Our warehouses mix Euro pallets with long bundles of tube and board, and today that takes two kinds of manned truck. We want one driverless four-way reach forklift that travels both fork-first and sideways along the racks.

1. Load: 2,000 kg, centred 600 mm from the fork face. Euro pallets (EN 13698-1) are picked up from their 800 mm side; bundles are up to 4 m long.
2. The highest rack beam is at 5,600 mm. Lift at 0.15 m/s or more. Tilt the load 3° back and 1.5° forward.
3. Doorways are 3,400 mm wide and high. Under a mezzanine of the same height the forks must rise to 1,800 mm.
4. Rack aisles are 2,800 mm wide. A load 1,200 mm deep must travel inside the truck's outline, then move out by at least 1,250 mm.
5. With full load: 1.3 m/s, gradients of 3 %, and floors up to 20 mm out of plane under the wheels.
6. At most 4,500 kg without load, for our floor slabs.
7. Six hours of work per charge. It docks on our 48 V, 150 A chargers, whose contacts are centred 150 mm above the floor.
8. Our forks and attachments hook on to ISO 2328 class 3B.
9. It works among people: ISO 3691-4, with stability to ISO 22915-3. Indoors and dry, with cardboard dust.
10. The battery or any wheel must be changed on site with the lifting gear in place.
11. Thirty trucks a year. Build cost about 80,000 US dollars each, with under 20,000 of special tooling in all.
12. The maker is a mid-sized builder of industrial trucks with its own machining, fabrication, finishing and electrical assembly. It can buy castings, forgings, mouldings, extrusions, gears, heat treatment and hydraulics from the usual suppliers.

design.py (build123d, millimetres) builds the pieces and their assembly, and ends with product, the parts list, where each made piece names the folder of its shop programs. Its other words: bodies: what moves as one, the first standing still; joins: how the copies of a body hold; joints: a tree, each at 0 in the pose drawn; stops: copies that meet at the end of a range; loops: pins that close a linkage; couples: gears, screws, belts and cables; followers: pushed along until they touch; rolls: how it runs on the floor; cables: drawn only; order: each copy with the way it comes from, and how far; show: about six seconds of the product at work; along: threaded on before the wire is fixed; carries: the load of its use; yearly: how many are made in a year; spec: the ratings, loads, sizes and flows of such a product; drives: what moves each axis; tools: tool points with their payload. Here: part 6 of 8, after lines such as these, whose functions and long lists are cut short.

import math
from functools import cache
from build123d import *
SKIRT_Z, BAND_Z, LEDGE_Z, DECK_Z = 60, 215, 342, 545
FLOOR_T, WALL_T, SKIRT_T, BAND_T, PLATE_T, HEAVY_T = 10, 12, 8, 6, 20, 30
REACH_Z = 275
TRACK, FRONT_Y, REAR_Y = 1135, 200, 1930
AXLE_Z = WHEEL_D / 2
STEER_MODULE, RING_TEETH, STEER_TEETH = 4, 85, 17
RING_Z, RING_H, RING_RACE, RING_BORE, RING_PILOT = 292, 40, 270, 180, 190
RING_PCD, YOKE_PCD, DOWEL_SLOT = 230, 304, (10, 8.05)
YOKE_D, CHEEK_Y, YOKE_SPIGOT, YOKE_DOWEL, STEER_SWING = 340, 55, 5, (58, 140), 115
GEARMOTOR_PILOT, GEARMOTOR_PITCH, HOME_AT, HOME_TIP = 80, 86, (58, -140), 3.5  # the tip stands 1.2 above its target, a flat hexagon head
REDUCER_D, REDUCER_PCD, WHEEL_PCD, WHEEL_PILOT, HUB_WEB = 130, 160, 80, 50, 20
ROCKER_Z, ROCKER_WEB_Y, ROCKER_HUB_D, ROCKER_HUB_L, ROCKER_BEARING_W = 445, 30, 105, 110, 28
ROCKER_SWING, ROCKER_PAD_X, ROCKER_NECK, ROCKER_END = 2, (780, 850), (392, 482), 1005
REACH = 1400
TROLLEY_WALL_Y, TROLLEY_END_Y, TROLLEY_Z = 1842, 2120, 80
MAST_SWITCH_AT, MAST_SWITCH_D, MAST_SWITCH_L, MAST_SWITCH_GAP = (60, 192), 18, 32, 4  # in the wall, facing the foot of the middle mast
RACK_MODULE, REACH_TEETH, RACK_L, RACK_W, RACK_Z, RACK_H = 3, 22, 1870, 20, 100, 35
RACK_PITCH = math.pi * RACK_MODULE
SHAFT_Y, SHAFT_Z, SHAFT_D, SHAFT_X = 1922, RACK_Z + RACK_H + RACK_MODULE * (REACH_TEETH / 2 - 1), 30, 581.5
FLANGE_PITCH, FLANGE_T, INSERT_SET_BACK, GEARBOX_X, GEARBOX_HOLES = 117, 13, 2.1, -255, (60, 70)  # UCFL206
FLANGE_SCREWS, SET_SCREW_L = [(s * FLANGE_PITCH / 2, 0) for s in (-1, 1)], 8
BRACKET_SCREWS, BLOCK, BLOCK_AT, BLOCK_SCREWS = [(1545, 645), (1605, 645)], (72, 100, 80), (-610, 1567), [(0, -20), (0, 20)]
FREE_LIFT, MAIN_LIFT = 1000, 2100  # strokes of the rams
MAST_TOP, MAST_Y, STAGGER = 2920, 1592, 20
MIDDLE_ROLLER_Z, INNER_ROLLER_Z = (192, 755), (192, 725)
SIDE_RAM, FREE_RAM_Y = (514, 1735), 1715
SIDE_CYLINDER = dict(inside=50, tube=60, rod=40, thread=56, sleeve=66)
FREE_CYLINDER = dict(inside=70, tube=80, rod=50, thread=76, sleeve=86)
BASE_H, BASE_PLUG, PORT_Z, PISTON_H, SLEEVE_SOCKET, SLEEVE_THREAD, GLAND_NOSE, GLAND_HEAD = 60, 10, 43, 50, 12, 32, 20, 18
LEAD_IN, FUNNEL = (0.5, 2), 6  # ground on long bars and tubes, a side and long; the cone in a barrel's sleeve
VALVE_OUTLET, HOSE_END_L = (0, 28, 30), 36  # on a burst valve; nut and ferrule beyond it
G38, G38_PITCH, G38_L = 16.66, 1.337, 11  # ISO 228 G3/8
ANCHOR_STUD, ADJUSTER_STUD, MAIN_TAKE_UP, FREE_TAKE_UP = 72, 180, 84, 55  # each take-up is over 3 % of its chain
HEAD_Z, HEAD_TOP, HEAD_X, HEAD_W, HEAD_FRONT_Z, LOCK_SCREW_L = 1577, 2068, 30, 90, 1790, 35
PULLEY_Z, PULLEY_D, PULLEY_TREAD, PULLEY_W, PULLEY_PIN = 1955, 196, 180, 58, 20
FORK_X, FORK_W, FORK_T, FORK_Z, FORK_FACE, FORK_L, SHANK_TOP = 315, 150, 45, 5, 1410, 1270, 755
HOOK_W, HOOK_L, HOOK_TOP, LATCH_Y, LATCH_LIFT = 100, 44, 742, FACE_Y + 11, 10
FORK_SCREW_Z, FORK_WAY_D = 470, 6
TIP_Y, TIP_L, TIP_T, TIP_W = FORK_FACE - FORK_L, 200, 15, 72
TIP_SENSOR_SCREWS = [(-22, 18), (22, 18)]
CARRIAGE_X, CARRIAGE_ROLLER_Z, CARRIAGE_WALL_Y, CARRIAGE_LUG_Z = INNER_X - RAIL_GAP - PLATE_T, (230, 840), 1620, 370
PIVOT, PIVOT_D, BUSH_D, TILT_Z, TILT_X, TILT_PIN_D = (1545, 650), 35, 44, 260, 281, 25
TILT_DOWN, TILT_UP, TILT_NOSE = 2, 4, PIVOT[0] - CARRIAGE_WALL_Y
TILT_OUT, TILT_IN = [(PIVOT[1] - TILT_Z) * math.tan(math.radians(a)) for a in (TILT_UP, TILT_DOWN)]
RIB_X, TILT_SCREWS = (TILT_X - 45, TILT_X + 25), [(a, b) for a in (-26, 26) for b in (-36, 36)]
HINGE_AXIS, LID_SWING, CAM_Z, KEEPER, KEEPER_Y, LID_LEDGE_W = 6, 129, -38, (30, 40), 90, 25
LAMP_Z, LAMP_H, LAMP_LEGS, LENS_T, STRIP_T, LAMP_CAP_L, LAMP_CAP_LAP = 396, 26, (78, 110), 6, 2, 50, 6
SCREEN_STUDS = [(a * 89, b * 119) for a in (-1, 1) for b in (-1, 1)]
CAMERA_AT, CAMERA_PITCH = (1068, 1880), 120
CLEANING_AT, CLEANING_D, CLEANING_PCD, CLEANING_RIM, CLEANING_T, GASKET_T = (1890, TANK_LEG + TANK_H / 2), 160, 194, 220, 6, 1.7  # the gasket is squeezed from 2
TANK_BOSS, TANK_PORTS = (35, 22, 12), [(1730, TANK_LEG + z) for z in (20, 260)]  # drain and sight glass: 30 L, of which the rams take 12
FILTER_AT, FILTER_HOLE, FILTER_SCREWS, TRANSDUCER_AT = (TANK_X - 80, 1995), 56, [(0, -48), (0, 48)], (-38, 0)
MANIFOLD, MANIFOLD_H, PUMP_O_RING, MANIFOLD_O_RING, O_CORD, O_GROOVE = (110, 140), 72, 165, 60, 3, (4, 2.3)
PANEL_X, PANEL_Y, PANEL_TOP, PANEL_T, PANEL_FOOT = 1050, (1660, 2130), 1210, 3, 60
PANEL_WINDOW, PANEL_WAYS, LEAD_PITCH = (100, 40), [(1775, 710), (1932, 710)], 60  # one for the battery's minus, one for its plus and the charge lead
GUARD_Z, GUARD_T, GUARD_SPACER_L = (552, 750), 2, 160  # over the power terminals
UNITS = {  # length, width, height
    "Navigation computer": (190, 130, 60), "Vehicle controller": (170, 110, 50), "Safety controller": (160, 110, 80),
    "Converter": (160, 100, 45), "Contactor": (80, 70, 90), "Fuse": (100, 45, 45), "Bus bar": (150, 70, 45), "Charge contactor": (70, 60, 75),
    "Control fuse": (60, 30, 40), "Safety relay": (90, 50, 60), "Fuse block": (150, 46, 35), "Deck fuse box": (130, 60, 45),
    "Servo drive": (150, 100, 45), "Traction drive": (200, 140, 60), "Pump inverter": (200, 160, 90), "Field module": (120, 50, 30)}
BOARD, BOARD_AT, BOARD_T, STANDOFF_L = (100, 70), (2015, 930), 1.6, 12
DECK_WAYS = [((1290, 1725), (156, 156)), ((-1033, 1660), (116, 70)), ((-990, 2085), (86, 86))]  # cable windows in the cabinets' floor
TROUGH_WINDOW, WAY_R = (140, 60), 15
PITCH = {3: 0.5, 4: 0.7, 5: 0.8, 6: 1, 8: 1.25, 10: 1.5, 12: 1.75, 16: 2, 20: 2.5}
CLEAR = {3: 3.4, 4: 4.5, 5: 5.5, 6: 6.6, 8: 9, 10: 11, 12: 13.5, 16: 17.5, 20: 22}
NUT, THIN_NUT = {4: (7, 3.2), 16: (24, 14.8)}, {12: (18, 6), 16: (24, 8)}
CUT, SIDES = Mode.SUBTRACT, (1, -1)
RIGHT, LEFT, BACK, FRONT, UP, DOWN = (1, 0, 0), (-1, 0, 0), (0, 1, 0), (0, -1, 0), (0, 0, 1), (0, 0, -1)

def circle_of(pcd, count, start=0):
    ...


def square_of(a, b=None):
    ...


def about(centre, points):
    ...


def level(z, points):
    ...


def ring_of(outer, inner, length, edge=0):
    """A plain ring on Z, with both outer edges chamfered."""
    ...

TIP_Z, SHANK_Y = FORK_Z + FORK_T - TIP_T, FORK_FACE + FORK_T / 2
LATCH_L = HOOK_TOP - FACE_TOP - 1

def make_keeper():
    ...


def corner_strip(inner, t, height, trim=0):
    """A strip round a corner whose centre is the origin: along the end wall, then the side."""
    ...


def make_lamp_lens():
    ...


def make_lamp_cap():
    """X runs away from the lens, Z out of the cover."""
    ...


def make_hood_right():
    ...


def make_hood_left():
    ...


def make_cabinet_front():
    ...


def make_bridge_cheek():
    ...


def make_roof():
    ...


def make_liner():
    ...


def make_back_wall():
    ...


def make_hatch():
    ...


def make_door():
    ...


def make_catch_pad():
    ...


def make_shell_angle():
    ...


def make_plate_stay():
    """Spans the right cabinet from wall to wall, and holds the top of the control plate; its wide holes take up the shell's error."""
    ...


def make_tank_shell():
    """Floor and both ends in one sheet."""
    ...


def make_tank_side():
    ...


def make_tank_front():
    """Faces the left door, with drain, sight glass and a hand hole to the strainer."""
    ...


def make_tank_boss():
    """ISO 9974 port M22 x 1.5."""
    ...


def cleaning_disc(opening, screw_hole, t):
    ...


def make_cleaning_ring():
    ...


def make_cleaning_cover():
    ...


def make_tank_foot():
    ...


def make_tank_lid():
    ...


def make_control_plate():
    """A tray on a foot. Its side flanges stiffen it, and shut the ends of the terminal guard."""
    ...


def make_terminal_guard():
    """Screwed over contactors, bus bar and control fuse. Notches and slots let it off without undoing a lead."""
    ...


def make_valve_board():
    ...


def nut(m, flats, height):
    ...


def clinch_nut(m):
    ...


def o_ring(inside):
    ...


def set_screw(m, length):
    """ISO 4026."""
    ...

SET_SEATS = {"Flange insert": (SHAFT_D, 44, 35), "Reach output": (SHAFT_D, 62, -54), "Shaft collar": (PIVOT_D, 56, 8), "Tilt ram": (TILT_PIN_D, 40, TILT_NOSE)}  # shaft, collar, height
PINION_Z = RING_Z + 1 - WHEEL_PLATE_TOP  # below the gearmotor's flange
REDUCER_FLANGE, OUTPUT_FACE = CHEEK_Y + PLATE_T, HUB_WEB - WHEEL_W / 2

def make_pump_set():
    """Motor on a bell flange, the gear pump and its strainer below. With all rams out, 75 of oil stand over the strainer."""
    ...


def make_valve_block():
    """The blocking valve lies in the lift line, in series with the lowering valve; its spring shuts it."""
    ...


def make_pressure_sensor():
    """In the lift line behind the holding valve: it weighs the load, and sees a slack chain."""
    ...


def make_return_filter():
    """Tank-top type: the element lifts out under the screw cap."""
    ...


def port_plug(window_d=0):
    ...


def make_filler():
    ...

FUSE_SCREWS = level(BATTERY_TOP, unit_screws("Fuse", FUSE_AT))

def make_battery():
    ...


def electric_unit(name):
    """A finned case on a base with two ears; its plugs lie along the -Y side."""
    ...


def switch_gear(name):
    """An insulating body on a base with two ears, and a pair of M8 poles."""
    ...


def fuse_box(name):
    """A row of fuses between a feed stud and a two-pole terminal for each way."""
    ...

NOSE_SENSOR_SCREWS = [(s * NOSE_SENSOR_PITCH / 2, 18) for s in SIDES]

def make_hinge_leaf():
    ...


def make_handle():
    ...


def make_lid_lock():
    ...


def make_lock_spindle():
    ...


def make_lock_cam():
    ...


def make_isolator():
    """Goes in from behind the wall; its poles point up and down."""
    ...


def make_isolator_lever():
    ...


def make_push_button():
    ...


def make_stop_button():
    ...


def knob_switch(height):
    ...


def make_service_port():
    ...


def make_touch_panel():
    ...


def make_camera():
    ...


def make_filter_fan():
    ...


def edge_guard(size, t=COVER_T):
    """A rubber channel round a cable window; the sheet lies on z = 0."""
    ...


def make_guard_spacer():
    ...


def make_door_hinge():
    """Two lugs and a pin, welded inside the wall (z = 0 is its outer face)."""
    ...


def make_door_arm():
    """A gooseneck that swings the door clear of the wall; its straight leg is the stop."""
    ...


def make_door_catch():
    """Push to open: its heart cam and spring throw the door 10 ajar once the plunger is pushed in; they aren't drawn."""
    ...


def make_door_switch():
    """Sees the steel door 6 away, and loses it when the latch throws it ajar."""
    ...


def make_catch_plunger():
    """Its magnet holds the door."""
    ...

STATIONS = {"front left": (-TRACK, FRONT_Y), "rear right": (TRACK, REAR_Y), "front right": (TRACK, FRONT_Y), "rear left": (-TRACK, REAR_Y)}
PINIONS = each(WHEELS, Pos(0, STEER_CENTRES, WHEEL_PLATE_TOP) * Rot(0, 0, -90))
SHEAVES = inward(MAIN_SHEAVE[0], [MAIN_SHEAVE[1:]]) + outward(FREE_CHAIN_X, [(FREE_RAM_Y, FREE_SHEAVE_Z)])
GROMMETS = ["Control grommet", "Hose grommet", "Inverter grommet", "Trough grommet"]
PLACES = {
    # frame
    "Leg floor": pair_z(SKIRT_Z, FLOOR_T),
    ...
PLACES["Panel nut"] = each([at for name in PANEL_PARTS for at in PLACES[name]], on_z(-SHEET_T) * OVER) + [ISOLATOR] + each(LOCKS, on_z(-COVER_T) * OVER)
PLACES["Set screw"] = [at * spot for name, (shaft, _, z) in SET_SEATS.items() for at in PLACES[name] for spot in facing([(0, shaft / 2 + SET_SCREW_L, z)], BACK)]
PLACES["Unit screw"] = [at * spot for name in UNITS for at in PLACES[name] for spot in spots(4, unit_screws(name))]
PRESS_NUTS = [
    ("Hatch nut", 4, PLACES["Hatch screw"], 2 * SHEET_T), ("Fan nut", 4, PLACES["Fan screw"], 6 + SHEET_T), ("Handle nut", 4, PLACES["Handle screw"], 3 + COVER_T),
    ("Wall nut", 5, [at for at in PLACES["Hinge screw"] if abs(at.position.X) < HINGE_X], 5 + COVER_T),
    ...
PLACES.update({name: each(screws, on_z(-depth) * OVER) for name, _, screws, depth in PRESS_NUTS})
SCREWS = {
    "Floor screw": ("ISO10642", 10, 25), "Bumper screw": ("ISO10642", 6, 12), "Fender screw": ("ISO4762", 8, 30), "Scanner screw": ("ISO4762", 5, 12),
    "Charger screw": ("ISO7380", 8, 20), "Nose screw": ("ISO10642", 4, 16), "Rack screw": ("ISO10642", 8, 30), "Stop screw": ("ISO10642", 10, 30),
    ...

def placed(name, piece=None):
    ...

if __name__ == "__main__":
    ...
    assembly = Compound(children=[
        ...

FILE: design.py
        *placed("Hinge leaf", make_hinge_leaf()),  # Hinge leaf
        *placed("Hinge screw"),  # Hinge screw
        *placed("Handle", make_handle()),  # Handle
        *placed("Handle screw"),  # Handle screw
        *placed("Lid lock", make_lid_lock()),  # Lid lock
        *placed("Lock spindle", make_lock_spindle()),  # Lock spindle
        *placed("Lock cam", make_lock_cam()),  # Lock cam
        *placed("Cam washer", ring_of(12, 4.3, 1)),  # Cam washer
        *placed("Cam screw"),  # Cam screw
        *placed("Keeper", make_keeper()),  # Keeper
        *placed("Lamp strip", corner_strip(0, STRIP_T, LAMP_H - 8, 4)),  # Lamp strip
        *placed("Lamp lens", make_lamp_lens()),  # Lamp lens
        *placed("Lamp cap", make_lamp_cap()),  # Lamp cap
        *placed("Lamp screw"),  # Lamp screw
        *placed("Hood right", make_hood_right()),  # Hood right
        *placed("Hood left", make_hood_left()),  # Hood left
        *placed("Liner", make_liner()),  # Liner
        *placed("Roof", make_roof()),  # Roof
        *placed("Back wall", make_back_wall()),  # Back wall
        *placed("Cabinet front", make_cabinet_front()),  # Cabinet front
        *placed("Bridge cheek", make_bridge_cheek()),  # Bridge cheek
        *placed("Door", make_door()),  # Door
        *placed("Door hinge", make_door_hinge()),  # Door hinge
        *placed("Door arm", make_door_arm()),  # Door arm
        *placed("Door catch", make_door_catch()),  # Door catch
        *placed("Catch plunger", make_catch_plunger()),  # Catch plunger
        *placed("Door switch", make_door_switch()),  # Door switch
        *placed("Catch pad", make_catch_pad()),  # Catch pad
        *placed("Catch screw"),  # Catch screw
        *placed("Plate stay", make_plate_stay()),  # Plate stay
        *placed("Stay washer", ring_of(18, 6.4, 1.6)),  # Stay washer
        *placed("Stay screw"),  # Stay screw
        *placed("Hatch", make_hatch()),  # Hatch
        *placed("Hatch screw"),  # Hatch screw
        *placed("Shell angle", make_shell_angle()),  # Shell angle
        *placed("Angle screw"),  # Angle screw
        *placed("Shell screw"),  # Shell screw
        *placed("Filter fan", make_filter_fan()),  # Filter fan
        *placed("Fan screw"),  # Fan screw
        *placed("Touch panel", make_touch_panel()),  # Touch panel
        *placed("Screen nut", nut(4, *NUT[4])),  # Screen nut
        *placed("Key switch", knob_switch(44)),  # Key switch
        *placed("Push button", make_push_button()),  # Push button
        *placed("Selector", knob_switch(26)),  # Selector
        *placed("Service port", make_service_port()),  # Service port
        *placed("Stop button", make_stop_button()),  # Stop button
        *placed("Isolator", make_isolator()),  # Isolator
        *placed("Isolator lever", make_isolator_lever()),  # Isolator lever
        *placed("Lever screw"),  # Lever screw
        *placed("Camera", make_camera()),  # Camera
        *placed("Camera screw"),  # Camera screw
        *placed("Battery", make_battery()),  # Battery
        *placed("Battery screw"),  # Battery screw
        *placed("Tank shell", make_tank_shell()),  # Tank shell
        *placed("Tank side", make_tank_side()),  # Tank side
        *placed("Tank front", make_tank_front()),  # Tank front
        *placed("Tank boss", make_tank_boss()),  # Tank boss
        *placed("Drain plug", port_plug()),  # Drain plug
        *placed("Sight glass", port_plug(16)),  # Sight glass
        *placed("Cleaning ring", make_cleaning_ring()),  # Cleaning ring
        *placed("Cleaning gasket", cleaning_disc(CLEANING_D + 10, CLEAR[6], GASKET_T)),  # Cleaning gasket
        *placed("Cleaning cover", make_cleaning_cover()),  # Cleaning cover
        *placed("Cleaning screw"),  # Cleaning screw
        *placed("Tank foot", make_tank_foot()),  # Tank foot
        *placed("Tank lid", make_tank_lid()),  # Tank lid
        *placed("Tank screw"),  # Tank screw
        *placed("Pump set", make_pump_set()),  # Pump set
        *placed("Pump screw"),  # Pump screw
        *placed("Valve block", make_valve_block()),  # Valve block
        *placed("Valve screw"),  # Valve screw
        *placed("Pump O-ring", o_ring(PUMP_O_RING)),  # Pump O-ring
        *placed("Valve O-ring", o_ring(MANIFOLD_O_RING)),  # Valve O-ring
        *placed("Filler", make_filler()),  # Filler
        *placed("Pressure sensor", make_pressure_sensor()),  # Pressure sensor
        *placed("Return filter", make_return_filter()),  # Return filter
        *placed("Filter screw"),  # Filter screw
        *placed("Control plate", make_control_plate()),  # Control plate
        *placed("Plate screw"),  # Plate screw
        *placed("Plate grommet", edge_guard(PANEL_WINDOW, PANEL_T)),  # Plate grommet
        *placed("Terminal guard", make_terminal_guard()),  # Terminal guard
        *placed("Guard spacer", make_guard_spacer()),  # Guard spacer
        *placed("Guard screw"),  # Guard screw
        *placed("Navigation computer", electric_unit("Navigation computer")),  # Navigation computer
        *placed("Vehicle controller", electric_unit("Vehicle controller")),  # Vehicle controller
        *placed("Safety controller", electric_unit("Safety controller")),  # Safety controller
        *placed("Converter", electric_unit("Converter")),  # Converter
        *placed("Contactor", switch_gear("Contactor")),  # Contactor
        *placed("Fuse", switch_gear("Fuse")),  # Fuse
        *placed("Bus bar", switch_gear("Bus bar")),  # Bus bar
        *placed("Charge contactor", switch_gear("Charge contactor")),  # Charge contactor
        *placed("Control fuse", switch_gear("Control fuse")),  # Control fuse
        *placed("Safety relay", electric_unit("Safety relay")),  # Safety relay
        *placed("Fuse block", fuse_box("Fuse block")),  # Fuse block
        *placed("Deck fuse box", fuse_box("Deck fuse box")),  # Deck fuse box
        *placed("Servo drive", electric_unit("Servo drive")),  # Servo drive
        *placed("Traction drive", electric_unit("Traction drive")),  # Traction drive
        *placed("Pump inverter", electric_unit("Pump inverter")),  # Pump inverter
        *placed("Field module", electric_unit("Field module")),  # Field module
        *placed("Standoff", ring_of(4.2, 3, STANDOFF_L)),  # Standoff
        *placed("Valve board", make_valve_board()),  # Valve board
        *placed("Board screw"),  # Board screw
        *placed("Panel nut", nut(22, 27, 5)),  # Panel nut
        *placed("Set screw", set_screw(6, SET_SCREW_L)),  # Set screw
        *placed("Unit screw"),  # Unit screw
        *placed("Hatch nut", clinch_nut(4)),  # Hatch nut
        *placed("Fan nut", clinch_nut(4)),  # Fan nut
        *placed("Handle nut", clinch_nut(4)),  # Handle nut
        *placed("Wall nut", clinch_nut(5)),  # Wall nut
        *placed("Lid nut", clinch_nut(5)),  # Lid nut
        *placed("Unit nut", clinch_nut(5)),  # Unit nut
        *placed("Spacer nut", clinch_nut(5)),  # Spacer nut
        *placed("Stay nut", clinch_nut(6)),  # Stay nut
        *placed("Inverter nut", clinch_nut(5)),  # Inverter nut
        *placed("Deck nut", clinch_nut(6)),  # Deck nut
        *placed("Shell nut", clinch_nut(6)),  # Shell nut
    ])


# ================================================================ product
def every(*names):
    return [f"{name}-{k + 1}" for name in names for k in range(len(PLACES[name]))]


def some(name, *numbers):
    return [f"{name}-{k}" for k in numbers]


def share(name, part, parts):
    """The copies of one of several equal sets, counted from 0."""
    count = len(PLACES[name]) // parts
    return every(name)[part * count:(part + 1) * count]


def made(material, finish, *names):
    return {name: {"folder": name.lower().replace(" ", "_"), "material": material, "finish": finish} for name in names}


def bought(what, finish, grams, material="steel", threads=()):
    return {"bought": what, "finish": finish, "material": material, "grams": grams, **({"threads": list(threads)} if threads else {})}


def thread(d, starts, way, length, male=False, pitch=None):
    return [{"male": male, "d": d, "pitch": pitch or PITCH[d], "from": list(p), "to": [a + b * length for a, b in zip(p, way)]} for p in starts]


def joined(how, *pairs):
    """Joins from pairs of piece names or lists of copies; the shorter list is shared out evenly."""
    out = []
    for pair in pairs:
        a, b = [every(side) if isinstance(side, str) else side for side in pair]
        count = max(len(a), len(b))
        out += [[a[k * len(a) // count], b[k * len(b) // count], how] for k in range(count)]
    return out


def put(copies, way=None, travel=None, **more):
    copies = every(copies) if isinstance(copies, str) and copies in PLACES else [copies] if isinstance(copies, str) else copies
    return {"put": copies, **({"from": list(way), "travel": travel} if way else {}), **more}


def put_pair(name, way, travel):
    """The right-hand copies from way, the left-hand ones from its mirror image."""
    return [put(share(name, k, 2), (s * way[0], *way[1:]), travel) for k, s in enumerate(SIDES)]


def way_of(copy, sign=1):
    name, _, number = copy.rpartition("-")
    return tuple(round(sign * v, 4) + 0.0 for v in Plane(PLACES[name][int(number) - 1]).z_dir)


def fit(copies, travel=None, sign=1):
    """Each copy goes in along its own Z axis; a screw by its length."""
    copies, steps = every(copies) if isinstance(copies, str) else copies, {}
    for copy in copies:
        steps.setdefault(way_of(copy, sign), []).append(copy)
    return [put(group, way, travel or SCREWS[group[0].rpartition("-")[0]][2] + 5) for way, group in steps.items()]


def group(name, *steps):
    return {"group": name, "steps": [s for step in steps for s in (step if isinstance(step, list) else [step])]}


S355, S235, DC01, C45 = "structural steel S355", "mild steel S235", "steel DC01", "steel C45"
GREY, BLACK, MAST, WHITE, ORANGE = "#5c5c5e paint", "#1b1b1c paint", "#2e2e30 paint", "#ececee paint", "#e2650f paint"
BRIGHT, DARK, PLASTIC = "zinc steel", "blackened steel", "black plastic"
WHEEL_DRIVE = "wheel drive: planetary reducer 30:1, servo motor 48 V 3 kW, spring brake 24 V, encoder"
STEERING = "servo motor 48 V 750 W with right-angle planetary gearbox 40:1, brake, absolute encoder"
REACH_MOTOR = "servo motor 48 V 1.5 kW with hollow-shaft gearbox 100:1, brake, absolute encoder"
SLEWING = "sealed four-point slewing bearing, 85 outer teeth module 4"
PRESS_ON = "press-on polyurethane tyre on steel band 300x100x230"
ROCKER_BEARING, TAPER_BEARING = "sealed spherical roller bearing BS2-2208-2RS, 40x80x28", "tapered roller bearing 30208, 40x80x19.75"
SHEAVE_BEARING = "double-row angular contact ball bearing 3209-2RS, 45x85x30.2"
LID_HINGE, DOOR_HINGE, LOCK = "torque hinge 60x60, 9 N m", "concealed weld-on gooseneck hinge", "quarter-turn lock M22 with detent"
MAST_ROLLER, FORK_LATCH = "sealed mast roller bearing 45x109.5x36", "spring-loaded fork locking pin 12, M20x1.5"
TOUCH_LATCH = "magnetic push-to-open latch, 60 N, 3 mm push"
TILTING = "hydraulic block cylinder, bore 50, stroke 41"
NECK = thread(22, [(0, 0, 0)], DOWN, 14, True, 1)
PORT_THREAD = thread(TANK_BOSS[1], [(0, 0, 0)], DOWN, TANK_BOSS[2], True, 1.5)
SET_THREADS = {name: thread(6, [(0, collar / 2, z)], FRONT, (collar - shaft) / 2) for name, (shaft, collar, z) in SET_SEATS.items()}

PIECES = {
    **made(S355, BLACK, "Leg floor", "Bay wall", "Leg rib", "Reach rail", "Leg wall", "Bulkhead", "Cross plate", "Rear cross plate", "Rocker washer", "Bay cheek", "Lid rib", "Rocker pad",
           "Battery floor", "Reach stop", "Scanner post"),
    **made(S355, GREY, "Nose plate", "Rear wall", "Deck plate right", "Deck plate left", "Rocker web", "Rocker spacer", "Rocker hub", "Rocker saddle", "Wheel plate", "Yoke ring", "Drive cheek",
           "Idler cheek", "Floating cheek"),
    **made(S235, "#38383a paint", "Side skirt"),
    **made(S235, ORANGE, "Band right", "Band left", "Rear band"),
    **made(S355, MAST, "Trolley side right", "Trolley side left", "Trolley floor", "Trolley wall", "Trolley tie", "Roller pad", "Outer rail", "Mast foot", "Outer tie", "Outer apron",
           "Anchor bracket", "Anchor rib", "Middle rail right", "Middle rail left", "Middle arm", "Middle beam", "Middle tie", "Sheave cheek", "Inner rail right", "Inner rail left",
           "Inner arm", "Inner beam", "Inner shelf", "Clamp post", "Inner bar", "Ram collar", "Inner tie", "Port boss", "Head cheek", "Head foot", "Head guard", "Carriage side", "Carriage wall", "Chain lug",
           "Fork face", "Tilt rib", "Roller stub", "Sheave stub", "Side barrel", "Side base", "Side sleeve", "Free barrel", "Free base", "Free sleeve", "Stop lug", "Top tie", "Rail cap", "Guard pin", "Head front",
           "Carriage tie"),
    **made(S235, MAST, "Chain bracket", "Ram strap", "Tank shell", "Tank side", "Tank front", "Tank foot", "Tank lid", "Tank boss", "Cleaning ring", "Cleaning cover"),
    **made(S235, BLACK, "Trough foot"),
    **made(DC01, BLACK, "Trough", "Trough end", "Liner"),
    **made(S235, WHITE, "Deck side right", "Deck side left", "Deck wall right", "Deck wall left", "Valance", "Rear deck", "Cleat", "Keeper", "Lid ledge", "Catch pad", "Plate stay"),
    **made("aluminium 5052-H32", WHITE, "Lid"),
    **made(DC01, WHITE, "Hood right", "Hood left", "Roof", "Back wall", "Cabinet front", "Bridge cheek", "Door", "Hatch"),
    **made(S235, BRIGHT, "Shell angle"),
    **made("stainless steel 304", "stainless steel", "Leak pipe", "Mast shim", "Guide shim", "Pivot shim"),
    **made(S355, "steel", "Stop tube"),
    **made(S355, DARK, "Rocker sleeve", "Idler sleeve", "Head spacer", "Pulley sleeve", "Drive hub", "Idler hub", "Rim ring"),
    **made(C45, DARK, "Rocker shaft", "Idler axle", "Axle washer", "Pinion washer", "Seal sleeve", "Steering pinion", "Reach pinion", "Head axle", "Sheave", "Sheave cap", "Pulley pin"),
    **made(C45, MAST, "Rack", "Reach shaft"),
    **made("alloy steel 42CrMo4", DARK, "Tilt pin"),
    **made("hardened shaft steel", "chrome", "Side rod", "Free rod", "Pivot shaft"),
    **made("ductile iron", DARK, "Side gland", "Free gland"),
    **made("ductile iron", "steel", "Side piston", "Free piston"),
    **made("phosphor bronze", "bronze", "Thrust cap", "Pivot bush", "Tilt shoe", "Rocker guide"),
    **made("phosphor bronze", MAST, "Mast pad"),
    **made("acetal (POM)", PLASTIC, "Hose pulley", "Mast pulley", "Lift pulley"),
    **made("HDPE", "#2a2a2b plastic", "Fender"),
    **made("aluminium 6063-T6", "#4a4a4c paint", "Bumper rail"),
    **made("galvanised steel DX51D", BRIGHT, "Control plate"),
    **made("acrylic", "#19f019 plastic", "Lamp lens"),
    **made("ASA", "#606064 plastic", "Lamp cap"),
    **made("FR4", "green plastic", "Valve board"),
    **made("PC", "clear", "Terminal guard"),
    **{name: {"bought": f"{standard} M{m}x{length}", "finish": BRIGHT if name == "Trough screw" else DARK} for name, (standard, m, length) in SCREWS.items()},
    "Mast dowel": {"bought": "ISO2338 16x40"}, "Saddle dowel": {"bought": "ISO2338 10x30"}, "Yoke dowel": {"bought": "ISO2338 8x30"},
    "Mast washer": {"bought": "ISO7089 M12", "finish": DARK}, "Fork screw": {"bought": "ISO4026 M16x10", "finish": DARK},
    "Anchor nut": {"bought": "ISO4032 M16", "finish": DARK}, "Screen nut": {"bought": "ISO4032 M4"}, "Standoff": {"bought": f"STANDOFF M3x{STANDOFF_L}"},
    "Lock nut": {"bought": "ISO4035 M16", "finish": DARK}, "Flange washer": {"bought": "ISO7089 M12"}, "Cam washer": bought("washer ISO 7093 M4", BRIGHT, 1),
    "Check nut": {"bought": "ISO4035 M16", "finish": DARK}, "Axle lock nut": {"bought": "ISO4035 M12", "finish": DARK}, "Axle lock washer": bought("washer ISO 7093 M12", DARK, 22),
    "Guide washer": {"bought": "ISO7089 M8", "finish": DARK}, "Stay washer": bought("washer ISO 7093 M6", DARK, 3),
    "Guard spacer": bought(f"hexagon spacer M5x{GUARD_SPACER_L}, male and female", BRIGHT, 68, threads=thread(5, [(0, 0, 0)], DOWN, 8, True) + thread(5, [(0, 0, GUARD_SPACER_L)], DOWN, 10)),

    **{name: {"bought": f"CLINCH M{m}"} for name, m, *_ in PRESS_NUTS},
    "Pump O-ring": {"bought": f"ORING {PUMP_O_RING}x{O_CORD}", "material": "rubber NBR"}, "Valve O-ring": {"bought": f"ORING {MANIFOLD_O_RING}x{O_CORD}", "material": "rubber NBR"},
    "Bonded seal": bought("self-centring bonded sealing washer M16, 24x1.5", BRIGHT, 3),
    "Circlip": {**bought("circlip DIN 472 85x3", DARK, 25, "spring steel"), "flexible": True},
    "Panel nut": bought("panel nut M22x1", BRIGHT, 8, threads=thread(22, [(0, 0, 0)], UP, 5, pitch=1)),
    "Key": bought("parallel key DIN 6885 A 8x7x28", "steel", 12), "Long key": bought("parallel key DIN 6885 A 8x7x80", "steel", 34),
    "Set screw": {"bought": f"ISO4026 M6x{SET_SCREW_L}", "finish": DARK},
    "Shaft collar": bought("set collar DIN 705 35x56x16", DARK, 180, threads=SET_THREADS["Shaft collar"]),
    "Roller": bought(MAST_ROLLER, DARK, 1550), "Roller race": bought(MAST_ROLLER, "steel", 530),
    "Fork": bought("forged fork ISO 2330, 150x45x1270, hooks ISO 2328 3B, with sensor tip and lead bore", MAST, 101000, "alloy steel 42CrMo4",
                   thread(4, level(TIP_Z, about((0, TIP_Y), TIP_SENSOR_SCREWS)), UP, 10) + thread(16, [(0, FORK_FACE, FORK_SCREW_Z)], BACK, 10)
                   + thread(20, [(0, LATCH_Y, HOOK_TOP)], DOWN, LATCH_L, pitch=1.5)),
    "Latch body": bought(FORK_LATCH, DARK, 35, threads=thread(20, [(0, 0, 0)], DOWN, LATCH_L, True, 1.5)), "Latch pin": bought(FORK_LATCH, DARK, 55),
    "Ram pad": bought("rubber pad 70x50x40, 70 Shore A", "black rubber", 160, "rubber NR"),
    "Rocker bearing inner": bought(ROCKER_BEARING, "steel", 270), "Rocker bearing outer": bought(ROCKER_BEARING, "steel", 300),
    "Taper cone": bought(TAPER_BEARING, "steel", 260), "Taper cup": bought(TAPER_BEARING, "steel", 170),
    "Sheave bearing inner": bought(SHEAVE_BEARING, "steel", 300), "Sheave bearing outer": bought(SHEAVE_BEARING, "steel", 330),
    "Hub seal": bought("radial shaft seal 50x80x8", "black rubber", 35, "rubber NBR"),
    "Side seal": bought("polyurethane piston seal 50x42x7, 40 MPa", "#2060c0 plastic", 5, "TPU"), "Free seal": bought("polyurethane piston seal 70x62x7, 40 MPa", "#2060c0 plastic", 7, "TPU"),
    "Side guide ring": {**bought("PTFE guide strip 15 x 1.5, cut for a 50 bore", "#b08050 plastic", 7, "PTFE"), "flexible": True},
    "Free guide ring": {**bought("PTFE guide strip 15 x 1.5, cut for a 70 bore", "#b08050 plastic", 10, "PTFE"), "flexible": True},
    "Side wiper": bought("metal-cased rod wiper 40x50x7", "black rubber", 12, "rubber NBR"), "Free wiper": bought("metal-cased rod wiper 50x60x7", "black rubber", 15, "rubber NBR"),
    "Tyre": bought(PRESS_ON, "#8a6a2c plastic", 3000, "TPU"), "Tyre band": bought(PRESS_ON, "steel", 3500),
    "Slewing ring": bought(SLEWING, "steel", 9500, threads=thread(12, level(RING_Z, circle_of(YOKE_PCD, 8)), UP, 24) + thread(8, level(RING_Z + RING_H, [HOME_AT]), DOWN, 12)),
    "Slewing hub": bought(SLEWING, "steel", 9500, threads=thread(12, level(LEDGE_Z, circle_of(RING_PCD, 12, 15)), DOWN, 24)),
    "Steering gearmotor": bought(STEERING, "#30343a paint", 8200, "aluminium"),
    "Steering output": bought(STEERING, "steel", 800, threads=thread(8, [(0, 0, PINION_Z + 0.5)], UP, 18)),
    "Reducer housing": bought(WHEEL_DRIVE, "#30508a paint", 9000, threads=thread(10, level(REDUCER_FLANGE, circle_of(REDUCER_PCD, 8, 22.5)), UP, 20)),
    "Reducer output": bought(WHEEL_DRIVE, "steel", 4300, threads=thread(10, level(OUTPUT_FACE, circle_of(WHEEL_PCD, 8)), UP, 20)),
    "Traction stator": bought(WHEEL_DRIVE, "#30343a paint", 11000), "Traction rotor": bought(WHEEL_DRIVE, "steel", 5200),
    "Traction brake": bought(WHEEL_DRIVE, BRIGHT, 2200), "Traction encoder": bought(WHEEL_DRIVE, PLASTIC, 120, "aluminium"),
    "Home switch": bought("inductive proximity sensor M12, 2 mm, 24 V", "brass", 30, "brass", thread(12, [(0, 0, 0)], DOWN, PLATE_T + HOME_TIP, True, 1)),
    "Mast switch": bought("inductive safety sensor M18, 8 mm, 24 V, two tested outputs", "brass", 80, "brass", thread(MAST_SWITCH_D, [(0, 0, 0)], DOWN, PLATE_T + 10, True, 1)),
    "Reach switch": bought("inductive safety sensor 40x40, range 15 mm, 24 V, two tested outputs", "#e6c414 plastic", 220, "PC"),
    "Reach gearmotor": bought(REACH_MOTOR, "#30343a paint", 30000, "cast iron", thread(10, [(x, TROLLEY_WALL_Y - SHAFT_Y, z) for x, z in square_of(*GEARBOX_HOLES)], BACK, 18)),
    "Reach output": bought(REACH_MOTOR, "steel", 1600, threads=SET_THREADS["Reach output"]),
    "Flange housing": bought("flange bearing unit UCFL206", "#30508a paint", 620, "cast iron"),
    "Flange insert": bought("flange bearing unit UCFL206", "steel", 300, threads=SET_THREADS["Flange insert"]),
    "Buffer": bought("polyurethane buffer 40x17, 95 Shore A, with M10 stud", "black rubber", 50, "TPU", thread(10, [(0, 0, 0)], DOWN, WALL_T, True)),
    "Tilt cylinder": bought(TILTING, DARK, 5200, threads=thread(10, level(0, TILT_SCREWS), UP, 18)), "Tilt ram": bought(TILTING, "chrome", 1800, threads=SET_THREADS["Tilt ram"]),
    "Chain anchor": bought("leaf chain anchor M16 for BL634", DARK, 320, threads=thread(16, [(0, 0, -12)], DOWN, 60, True)),
    "Chain adjuster": bought(f"leaf chain anchor M16x{ADJUSTER_STUD} for BL634", DARK, 490, threads=thread(16, [(0, 0, -4)], DOWN, ADJUSTER_STUD - 4, True)),
    "Burst valve": bought("hose-burst valve, long banjo M16x1.5, outlet G3/8", "#b9b020 paint", 190,
                          threads=thread(16, [(0, 0, 0)], DOWN, 12, True, 1.5) + thread(G38, [VALVE_OUTLET], FRONT, G38_L + 3, True, G38_PITCH)),
    "Hose end": bought("crimped hose end with swivel nut G3/8", BRIGHT, 75, threads=thread(G38, [(0, 0, 0)], DOWN, G38_L, pitch=G38_PITCH)),
    "Tie grommet": bought("slit rubber grommet 32x20 for 20 plate", "black rubber", 18, "rubber NBR"),
    "Pipe union": bought("straight cutting-ring union 12L, M12x1.5", BRIGHT, 45, threads=thread(12, [(0, 0, 0)], DOWN, 12, True, 1.5)),
    "Breather": bought("breather plug M12x1.5", "brass", 20, "brass", thread(12, [(0, 0, 0)], DOWN, 12, True, 1.5)),
    "Pipe coupling": bought("cutting-ring coupling 12L", "#b9b020 paint", 90), "Pipe clamp": bought("pipe clamp 12 mm", "#77777a plastic", 40, "PA6"),
    "Line clamp": bought("hose clamp for three 8 mm lines", PLASTIC, 30, "PA6"), "Hose clamp": bought("hose clamp 17 mm", PLASTIC, 30, "PA6"),
    "Carrier foot": bought("fixed end link with strain relief, for an energy chain 80x30 R110, 1.11 m long", PLASTIC, 60, "PA6"),
    "Carrier head": bought("moving end link with strain relief, for an energy chain 80x30 R110", PLASTIC, 60, "PA6"),
    "Hose block": bought("hydraulic distribution block with four G3/8 and six G1/4 adapters", "#58585a paint", 1600, "aluminium", thread(6, level(0, BLOCK_SCREWS), DOWN, 12)),
    "Pump set": bought("pump motor 48 V 7.5 kW with gear pump 26 L/min and strainer", "#30343a paint", 52000),
    "Valve block": bought("lift and tilt valve manifold 24 V with check, load-holding, monitored blocking and 18 MPa relief valves", "aluminium", 5200, "aluminium",
                          thread(14, [(*TRANSDUCER_AT, MANIFOLD_H)], DOWN, 14, pitch=1.5)),
    "Pressure sensor": bought("two-channel pressure sensor 25 MPa, 24 V, M14x1.5", "steel", 90, threads=thread(14, [(0, 0, 0)], DOWN, 12, True, 1.5)),
    "Return filter": bought("tank-top return filter 10 micron, 60 L/min", "aluminium", 900, "aluminium"),
    "Drain plug": bought("magnetic drain plug M22x1.5 with sealing ring", BRIGHT, 70, threads=PORT_THREAD),
    "Sight glass": bought("oil sight glass M22x1.5 with sealing ring", "brass", 55, "brass", PORT_THREAD),
    "Cleaning gasket": bought("flat gasket 220x170x2", "black rubber", 35, "rubber NBR"),
    "Filler": bought("filler breather M20x1.5", PLASTIC, 60, "PA6", thread(20, [(0, 0, 0)], DOWN, 12, True, 1.5)),
    "Battery": bought("LiFePO4 battery 51.2 V 300 Ah with BMS protection, thermistors, CAN port and a fused charge port", "#35507a paint", 240000, threads=thread(5, FUSE_SCREWS, DOWN, 8)),
    "Navigation computer": bought("fanless navigation computer 24 V 40 W", DARK, 1600, "aluminium"),
    "Vehicle controller": bought("vehicle controller 24 V 10 W, CANopen", "aluminium", 800, "aluminium"),
    "Safety controller": bought("safety controller 24 V 8 W, two channels", "#e6c414 plastic", 600, "PC"),
    "Safety relay": bought("safety relay 24 V, two force-guided contacts 6 A in series, with feedback contact", "#e6c414 plastic", 220, "PC"),
    "Converter": bought("isolated DC-DC converter 48 V to 24 V 500 W with enable input", "aluminium", 900, "aluminium"),
    "Contactor": bought("main contactor 48 V 400 A with precharge, coil 24 V", PLASTIC, 850, "PA6"),
    "Charge contactor": bought("two-pole contactor 48 V 200 A, coil 24 V", PLASTIC, 550, "PA6"),
    "Fuse": bought("fuse 400 A 80 V in holder", PLASTIC, 220, "PA6"), "Bus bar": bought("two-pole distribution block 400 A, each way fused", "#b02018 plastic", 500, "PA6"),
    "Control fuse": bought("fuse 15 A 80 V in holder", PLASTIC, 60, "PA6"), "Fuse block": bought("fuse block 24 V, 8 ways, 2 to 7.5 A", PLASTIC, 160, "PA6"),
    "Deck fuse box": bought("fuse box 58 V, 4 ways: one 100 A, three 50 A", PLASTIC, 300, "PA6"),
    "Servo drive": bought("servo drive 48 V 50 A, 100 A peak, CANopen, safe torque off", DARK, 800, "aluminium"),
    "Traction drive": bought("servo drive 48 V 100 A, 200 A peak, CANopen, safe torque off", DARK, 2000, "aluminium"),
    "Pump inverter": bought("pump inverter 48 V 350 A, safe torque off", "aluminium", 3200, "aluminium"),
    "Field module": bought("CANopen I/O module 24 V, 8 ports", PLASTIC, 250, "PA6"),
    "Scanner": bought("safety laser scanner 24 V 4 W, 190 degrees", "#4a1418 plastic", 300, "PC"),
    "Corner scanner": bought("safety laser scanner 24 V 4 W, 270 degrees", PLASTIC, 300, "PC"),
    "Safety edge": bought("pressure-sensitive safety edge 58x58", "#262627 rubber", 3000, "rubber EPDM"),
    "Charge contacts": bought("charging contact plate 48 V 150 A", "copper", 1100, "copper"),
    "Nose sensor": bought("ultrasonic sensor 24 V", "#d8400c plastic", 120, "PC", thread(4, level(0, NOSE_SENSOR_SCREWS), DOWN, 10)),
    "Nose lamp": bought("self-adhesive amber LED marker lamp 24 V 1 W", "#d8400c plastic", 10, "PC"),
    "Tip sensor": bought("fork-tip photoelectric sensor 24 V", "#4a3a3c plastic", 50, "PC"),
    "Tilt sensor": bought("inclination sensor 24 V, CANopen", "aluminium", 90, "aluminium"),
    "Wire encoder": bought("draw-wire encoder 7 m, 24 V, CANopen", "#8a2a2e paint", 900, "aluminium"),
    "Hinge": bought(LID_HINGE, "#48484a paint", 70, "zinc"), "Hinge leaf": bought(LID_HINGE, "#48484a paint", 60, "zinc"),
    "Handle": bought("flush pull handle 140x40", "#48484a plastic", 40, "PA6"),
    "Lid lock": bought(LOCK, "#77777a paint", 50, "zinc", NECK), "Lock spindle": bought(LOCK, "#77777a paint", 35, "zinc", thread(4, [(0, 0, CAM_Z - 4)], UP, 10)),
    "Lock cam": bought("cam for a quarter-turn lock, 50 long", BRIGHT, 30),
    "Lamp strip": bought("self-adhesive green LED strip 24 V 3 W", "#19f019 plastic", 15, "silicone"),
    **{name: bought(f"rubber grommet strip for a {w} x {h} window", "black rubber", 20, "rubber EPDM") for name, (w, h) in zip(GROMMETS, [size for _, size in DECK_WAYS] + [TROUGH_WINDOW])},
    "Plate grommet": bought(f"rubber grommet strip for a {PANEL_WINDOW[0]} x {PANEL_WINDOW[1]} window", "black rubber", 10, "rubber EPDM"),
    "Door switch": bought("inductive safety sensor 24 V, 10 mm, two tested outputs", "#e6c414 plastic", 60, "PC"),
    "Door hinge": bought(DOOR_HINGE, "steel", 40), "Door arm": bought(DOOR_HINGE, "steel", 230),
    "Door catch": bought(TOUCH_LATCH, "steel", 70), "Catch plunger": bought(TOUCH_LATCH, "steel", 15),
    "Filter fan": bought("filter fan 24 V 4 W, 92 mm cut-out", "#1c1c1d plastic", 280, "ABS"),
    "Touch panel": bought("touch panel 10 inch 24 V 8 W", "#343436 plastic", 1100, "PC", thread(4, level(0, SCREEN_STUDS), DOWN, 10, True)),
    "Key switch": bought("key switch 22 mm", PLASTIC, 60, "PA6", NECK), "Push button": bought("push button 22 mm", "#9a98a4 plastic", 30, "PA6", NECK),
    "Selector": bought("selector switch 22 mm", PLASTIC, 40, "PA6", NECK), "Service port": bought("USB service port 22 mm with cover", "#48484a plastic", 40, "PA6", NECK),
    "Stop button": bought("emergency stop switch 22 mm, two contacts", "#2c2426 plastic", 70, "PA6", NECK),
    "Isolator": bought("battery isolator switch 48 V 400 A", PLASTIC, 350, "PA6", thread(22, [(0, 0, 0)], UP, 12, True, 1) + thread(4, [(0, 0, 24)], DOWN, 9)),
    "Isolator lever": bought("lever for the isolator", "#b02018 plastic", 20, "PA6"),
    "Camera": bought("3D navigation camera with radio link 24 V 12 W", "#252527 plastic", 900, "aluminium", thread(5, [(0, s * CAMERA_PITCH / 2, 0) for s in SIDES], UP, 10)),
}
for size, name in ((SIDE_CYLINDER, "Side"), (FREE_CYLINDER, "Free")):
    PIECES[f"{name} sleeve"]["threads"] = thread(size["thread"], [(0, 0, SLEEVE_SOCKET + FUNNEL + 2)], UP, SLEEVE_THREAD - FUNNEL - 2, pitch=2)
    PIECES[f"{name} gland"]["threads"] = thread(size["thread"], [(0, 0, GLAND_NOSE + FUNNEL + 4)], UP, SLEEVE_THREAD - FUNNEL - 9, True, 2)


def guides(k):
    """What stands still of the four rollers of the trolley (0), middle mast (1), inner mast (2) or carriage (3)."""
    numbers = range(4 * k + 1, 4 * k + 5)
    return [copy for name in ("Roller stub", "Roller race", "Thrust cap", "Cap screw") for copy in some(name, *numbers)]


def anchors(k):
    """The fixed (0) and moving (1) ends of the main chains, or those of the free-lift chains (2, 3)."""
    ends = share("Chain anchor", k // 2, 2) if k % 2 else share("Chain adjuster", k // 2, 2) + share("Check nut", k // 2, 2)
    return ends + share("Anchor nut", k, 4) + share("Lock nut", k, 4)


def mast_pads(k):
    """At the head of the outer (0) or the middle mast (1)."""
    return share("Mast pad", k, 2) + share("Mast pad screw", k, 2)


def rail_caps(k):
    """On the middle mast's top (0), the inner mast's top (1) or its foot (2)."""
    return share("Rail cap", k, 3) + share("Rail cap screw", k, 3)


def wheel_mount(k):
    return [copy for name in ("Wheel plate", "Slewing hub", "Ring screw", "Steering gearmotor", "Gearmotor screw", "Home switch") for copy in share(name, k, 4)]


UNIT_SCREWS = dict(zip([copy for name in UNITS for copy in every(name)], zip(every("Unit screw")[::2], every("Unit screw")[1::2])))
BODIES = {
    "frame": ["Leg floor-1"],
    "rocker": every("Rocker web", "Rocker spacer", "Rocker hub", "Rocker bearing outer", "Rocker saddle", "Saddle dowel", "Saddle screw") + wheel_mount(1) + wheel_mount(3),
    "trolley": every("Trolley side right", "Trolley side left", "Trolley floor", "Trolley wall", "Trolley tie", "Roller pad", "Stop lug", "Flange housing", "Flange washer", "Flange screw",
                     "Reach gearmotor", "Gearbox screw", "Chain bracket", "Bracket screw", "Hose block", "Block screw", "Carrier head", "Carrier head screw",
                     "Outer rail", "Mast foot", "Outer tie", "Outer apron", "Anchor bracket", "Anchor rib", "Top tie", "Mast shim", "Mast washer", "Mast screw", "Mast dowel",
                     "Ram pad", "Ram strap", "Strap screw", "Side base", "Side barrel", "Side sleeve", "Side gland", "Side wiper", "Pipe union", "Leak pipe", "Pipe coupling", "Pipe clamp",
                     "Clamp screw", "Wire encoder", "Encoder screw", "Mast switch", "Tie grommet", "Base screw") + guides(0) + anchors(0) + mast_pads(0)
    + [copy for name in ("Burst valve", "Hose end", "Port boss") for copy in some(name, 1, 2)]
    + ["Line clamp-1", "Hose clamp-1", *some("Line screw", 1, 5), "Breather-1", "Field module-3", *UNIT_SCREWS["Field module-3"]],
    "reach shaft": every("Reach shaft", "Key", "Long key", "Reach pinion", "Reach output", "Flange insert") + some("Set screw", 1, 2, 3) + some("Pinion washer", 5, 6) + some("Pinion screw", 5, 6),
    "middle mast": every("Middle rail right", "Middle rail left", "Middle arm", "Middle beam", "Middle tie", "Sheave cheek", "Sheave stub", "Pulley sleeve", "Side rod", "Side piston",
                         "Side seal", "Side guide ring", "Stop tube", "Rod screw") + guides(1) + rail_caps(0) + mast_pads(1) + some("Cap screw", 17, 18)
    + [copy for name in ("Sheave bearing inner", "Sheave cap", "Guard pin", "Bonded seal", "Piston screw") for copy in some(name, 1, 2)],
    "inner mast": every("Inner rail right", "Inner rail left", "Inner arm", "Inner beam", "Inner shelf", "Inner bar", "Ram collar", "Inner tie", "Free base", "Free barrel", "Free sleeve",
                        "Free gland", "Free wiper", "Clamp post", "Shelf screw") + guides(2) + anchors(1) + anchors(2) + rail_caps(1) + rail_caps(2)
    + ["Burst valve-3", "Hose end-3", "Port boss-3", "Breather-2", "Hose clamp-2"] + some("Line clamp", 2, 3) + some("Line screw", 2, 3, 6),
    "lift head": every("Free rod", "Free piston", "Free seal", "Free guide ring", "Head cheek", "Head foot", "Head guard", "Head front", "Head axle", "Head spacer", "Head screw", "Axle lock screw",
                       "Axle lock washer", "Axle lock nut", "Pulley pin")
    + ["Bonded seal-3", "Piston screw-3", "Pinion washer-7", "Pinion screw-7"] + some("Cap screw", 19, 20)
    + [copy for name in ("Sheave bearing inner", "Sheave cap", "Guard pin") for copy in some(name, 3, 4)],
    "carriage": every("Carriage side", "Carriage wall", "Chain lug", "Carriage tie", "Tilt cylinder", "Tilt screw", "Pivot shaft", "Pivot shim", "Shaft collar") + some("Set screw", 4, 5) + guides(3) + anchors(3)
    + ["Line clamp-4", "Line screw-4"],
    "tilt rams": every("Tilt ram", "Tilt pin") + some("Set screw", 6, 7),
    "forks": every("Fork face", "Tilt rib", "Pivot bush", "Fork stop screw", "Tilt sensor", "Tilt sensor screw") + ["Field module-4", *UNIT_SCREWS["Field module-4"]],
    "tilt shoes": every("Tilt shoe"),
    "hose pulley": every("Hose pulley"),
    **{f"sheave {k}": [f"Sheave-{k}", f"Sheave bearing outer-{k}", f"Circlip-{k}"] for k in (1, 2, 3, 4)},
    "lift pulley": every("Lift pulley"), "mast pulley": every("Mast pulley"),
    **{f"roller {k + 1}": [copy] for k, copy in enumerate(every("Roller"))},
}


def hinge(name, on, moves, at, axis, **more):
    return {"name": name, "type": "hinge", "on": on, "moves": moves, "at": list(at), "axis": list(axis), **more}


def slide(name, on, moves, at, axis, span, **more):
    return {"name": name, "type": "slide", "on": on, "moves": moves, "at": list(at), "axis": list(axis), "range": list(span), **more}


def by_chain(follows, drive, ratio):
    return {"follows": follows, "drive": drive, "ratio": ratio, "cable": True}


JOINTS = [
    hinge("rocker", "frame", "rocker", (0, REAR_Y, ROCKER_Z), BACK, range=[-ROCKER_SWING, ROCKER_SWING], holds_by="load"),  # the floor sets it
    slide("reach", "frame", "trolley", (0, MAST_Y, REACH_Z), FRONT, (0, REACH)),
    hinge("reach shaft", "trolley", "reach shaft", (0, SHAFT_Y, SHAFT_Z), RIGHT),
    slide("main lift", "trolley", "middle mast", (0, MAST_Y, MIDDLE_ROLLER_Z[0]), UP, (0, MAIN_LIFT)),
    slide("inner lift", "middle mast", "inner mast", (0, MAST_Y + STAGGER, INNER_ROLLER_Z[0]), UP, (0, MAIN_LIFT)),
    slide("free lift", "inner mast", "lift head", (0, FREE_RAM_Y, HEAD_Z), UP, (0, FREE_LIFT)),
    slide("carriage lift", "inner mast", "carriage", (0, MAST_Y, CARRIAGE_ROLLER_Z[0]), UP, (0, 2 * FREE_LIFT)),
    slide("tilt ram", "carriage", "tilt rams", (0, CARRIAGE_WALL_Y, TILT_Z), FRONT, (-TILT_IN, TILT_OUT), after={"free lift": 100}),
    hinge("tilt", "carriage", "forks", (0, *PIVOT), LEFT, range=[-TILT_DOWN, TILT_UP]),
    slide("tilt shoes", "forks", "tilt shoes", (0, PIVOT[0], TILT_Z), DOWN, (0, 1)),
    hinge("hose pulley", "lift head", "hose pulley", (0, FREE_RAM_Y, PULLEY_Z), LEFT),
    *[hinge(f"sheave {k + 1}", "middle mast" if k < 2 else "lift head", f"sheave {k + 1}", at.position, LEFT) for k, at in enumerate(SHEAVES)],
    *[hinge(name.lower(), "middle mast", name.lower(), PLACES[name][0].position, LEFT) for name in ("Lift pulley", "Mast pulley")],
    *[hinge(f"roller {k + 1}", ("trolley", "middle mast", "inner mast", "carriage")[k // 4], f"roller {k + 1}", at.position, RIGHT) for k, at in enumerate(PLACES["Roller"])],
]
# Sheaves, pulleys and rollers are idlers: they run free on their bearings and pass on no drive.
COUPLES = [
    {"follows": "reach shaft", "drive": "reach", "ratio": 360 / (RACK_PITCH * REACH_TEETH), "between": ["Reach pinion-1", "Rack-1"]},
    by_chain("inner lift", "main lift", 1), by_chain("carriage lift", "free lift", 2),
]
# Lift and tilt forces: piston area at 16 MPa, and at the 18 MPa of the relief valve. One pump feeds all five cylinders; the free lift moves first,
# at 12.2 against 14.4 MPa with full load. Their "brake" is the manifold's load-holding valves
# The reach drive's current limit keeps it under the 13 kN of its gearmotor.
DRIVES = [
    {"joint": "reach", "by": ["Reach gearmotor-1", "Reach output-1"], "rated": 8000, "peak": 12000, "speed": 100, "brake": True},
    {"joint": "main lift", "by": ["Side barrel-1", "Side piston-1"], "rated": 62800, "peak": 70700, "speed": 100, "brake": True},
    {"joint": "free lift", "by": ["Free barrel-1", "Free piston-1"], "rated": 61500, "peak": 69200, "speed": 100, "brake": True},
    {"joint": "tilt ram", "by": ["Tilt cylinder-1", "Tilt ram-1"], "rated": 62800, "peak": 70700, "speed": 14, "brake": True},
]
WHEEL_STEPS = {"frame": [], "rocker": []}
for k, (station, (x, y)) in enumerate(STATIONS.items()):
    n, on, driven, out = k + 1, "frame" if y == FRONT_Y else "rocker", k < 2, way_of(f"Tyre-{k + 1}")
    back, j = tuple(-v for v in out), k % 2  # j counts within the driven or the idling pair
    yoke, wheel, pinion = f"{station} yoke", f"{station} wheel", f"{station} pinion"
    BODIES[yoke] = [f"Slewing ring-{n}", f"Yoke ring-{n}", f"Yoke dowel-{n}", f"Home target-{n}", *share("Yoke screw", k, 4)]
    tyre = [f"Tyre-{n}", f"Tyre band-{n}"]
    BODIES[wheel] = [*tyre, f"Rim ring-{n}", *share("Rim screw", k, 4)]
    tyre_steps = [put(tyre, out, 110), put(f"Rim ring-{n}", out, 10), *fit(share("Rim screw", k, 4))]
    BODIES[pinion] = [f"{name}-{n}" for name in ("Steering output", "Steering pinion", "Pinion washer", "Pinion screw")]
    JOINTS += [hinge(f"{station} steering", on, yoke, (x, y, RING_Z), UP, range=[-STEER_SWING, STEER_SWING]), hinge(wheel, yoke, wheel, (x, y, AXLE_Z), BACK),
               hinge(pinion, on, pinion, PINIONS[k].position, UP)]
    COUPLES.append({"follows": pinion, "drive": f"{station} steering", "ratio": -RING_TEETH / STEER_TEETH, "between": [f"Steering pinion-{n}", f"Slewing ring-{n}"]})
    DRIVES.append({"joint": f"{station} steering", "by": [f"Steering gearmotor-{n}", f"Steering output-{n}"], "rated": 400, "peak": 800, "speed": 45, "brake": True})
    cheeks, yoke_screws = [f"Drive cheek-{n}"] if driven else [f"Idler cheek-{j + 1}", f"Floating cheek-{j + 1}"], share("Yoke screw", k, 4)
    yoke_steps = [put(f"Yoke ring-{n}"), put(cheeks, DOWN, 250), put(f"Yoke dowel-{n}", UP, 35), put([f"Slewing ring-{n}", f"Slewing hub-{n}"], UP, 80),
                  *fit([f"Home target-{n}"]), *fit(yoke_screws[:6] + yoke_screws[7:])]
    if driven:
        fixed = [f"{name}-{n}" for name in ("Reducer housing", "Traction stator", "Traction brake", "Traction encoder")]
        BODIES[yoke] += cheeks + fixed + share("Reducer screw", j, 2)
        BODIES[wheel] += [f"Drive hub-{n}", f"Reducer output-{n}", *share("Wheel screw", j, 2)]
        BODIES[f"{station} rotor"] = [f"Traction rotor-{n}"]
        JOINTS.append(hinge(f"{station} rotor", yoke, f"{station} rotor", (x, y, AXLE_Z), BACK))
        COUPLES.append({"follows": f"{station} rotor", "drive": wheel, "ratio": 30, "between": [f"Traction rotor-{n}", f"Reducer output-{n}"], "unit": True})
        DRIVES.append({"joint": wheel, "by": [f"Traction stator-{n}", f"Traction rotor-{n}"], "rated": 270, "peak": 540, "speed": 575, "brake": True})
        steps = [group(wheel, put(f"Drive hub-{n}"), tyre_steps),
                 group(yoke, yoke_steps, put(fixed + [f"Reducer output-{n}", f"Traction rotor-{n}"], out, 230), fit(share("Reducer screw", j, 2)),
                       put(f"@{wheel}", path=[[0, 12 * back[1], 0], [0, 0, -29], [0, 200 * back[1], 0]]), fit(share("Wheel screw", j, 2)), fit(yoke_screws[6:7]))]
    else:
        ends = (2 * j + 1, 2 * j + 2)
        BODIES[yoke] += cheeks + [f"{name}-{j + 1}" for name in ("Idler axle", "Idler sleeve", "Seal sleeve", "Axle washer", "Axle screw")] + some("Taper cone", *ends)
        BODIES[wheel] += [f"Idler hub-{j + 1}", *some("Taper cup", *ends), *some("Hub seal", *ends)]
        steps = [group(wheel, put(f"Idler hub-{j + 1}"), tyre_steps, put(some("Taper cup", ends[0]) + some("Taper cone", ends[0]), out, 40),
                       put(f"Idler sleeve-{j + 1}", back, 80), put(some("Taper cup", ends[1]) + some("Taper cone", ends[1]), back, 40),
                       fit(some("Hub seal", *ends), 20), fit([f"Seal sleeve-{j + 1}"], 20)),
                 group(yoke, yoke_steps, put(f"@{wheel}", DOWN, 250), put(f"Idler axle-{j + 1}", back, 260), put(f"Axle washer-{j + 1}", out, 100), fit([f"Axle screw-{j + 1}"]),
                       fit(yoke_screws[6:7]))]
    steps.append(group(pinion, put([f"Steering gearmotor-{n}", f"Steering output-{n}"]), put(f"Steering pinion-{n}", DOWN, 45), put(f"Pinion washer-{n}", DOWN, 10), fit([f"Pinion screw-{n}"])))
    on_plate = [put(f"@{yoke}", DOWN, 330), *fit(share("Ring screw", k, 4)), put(f"@{pinion}", UP, 280), *fit(share("Gearmotor screw", k, 4)), *fit([f"Home switch-{n}"], 40)]
    if on == "rocker":  # a rear unit goes in whole from below, under the finished covers
        on_plate = [group(f"{station} unit", put(f"Wheel plate-{n}"), on_plate), put(f"@{station} unit", DOWN, 450), *fit(share("Saddle screw", k // 2, 2))]
    WHEEL_STEPS[on] += steps + on_plate

LID_STEPS, FORK_STEPS, STOPS, FOLLOWERS = [], [], [], []
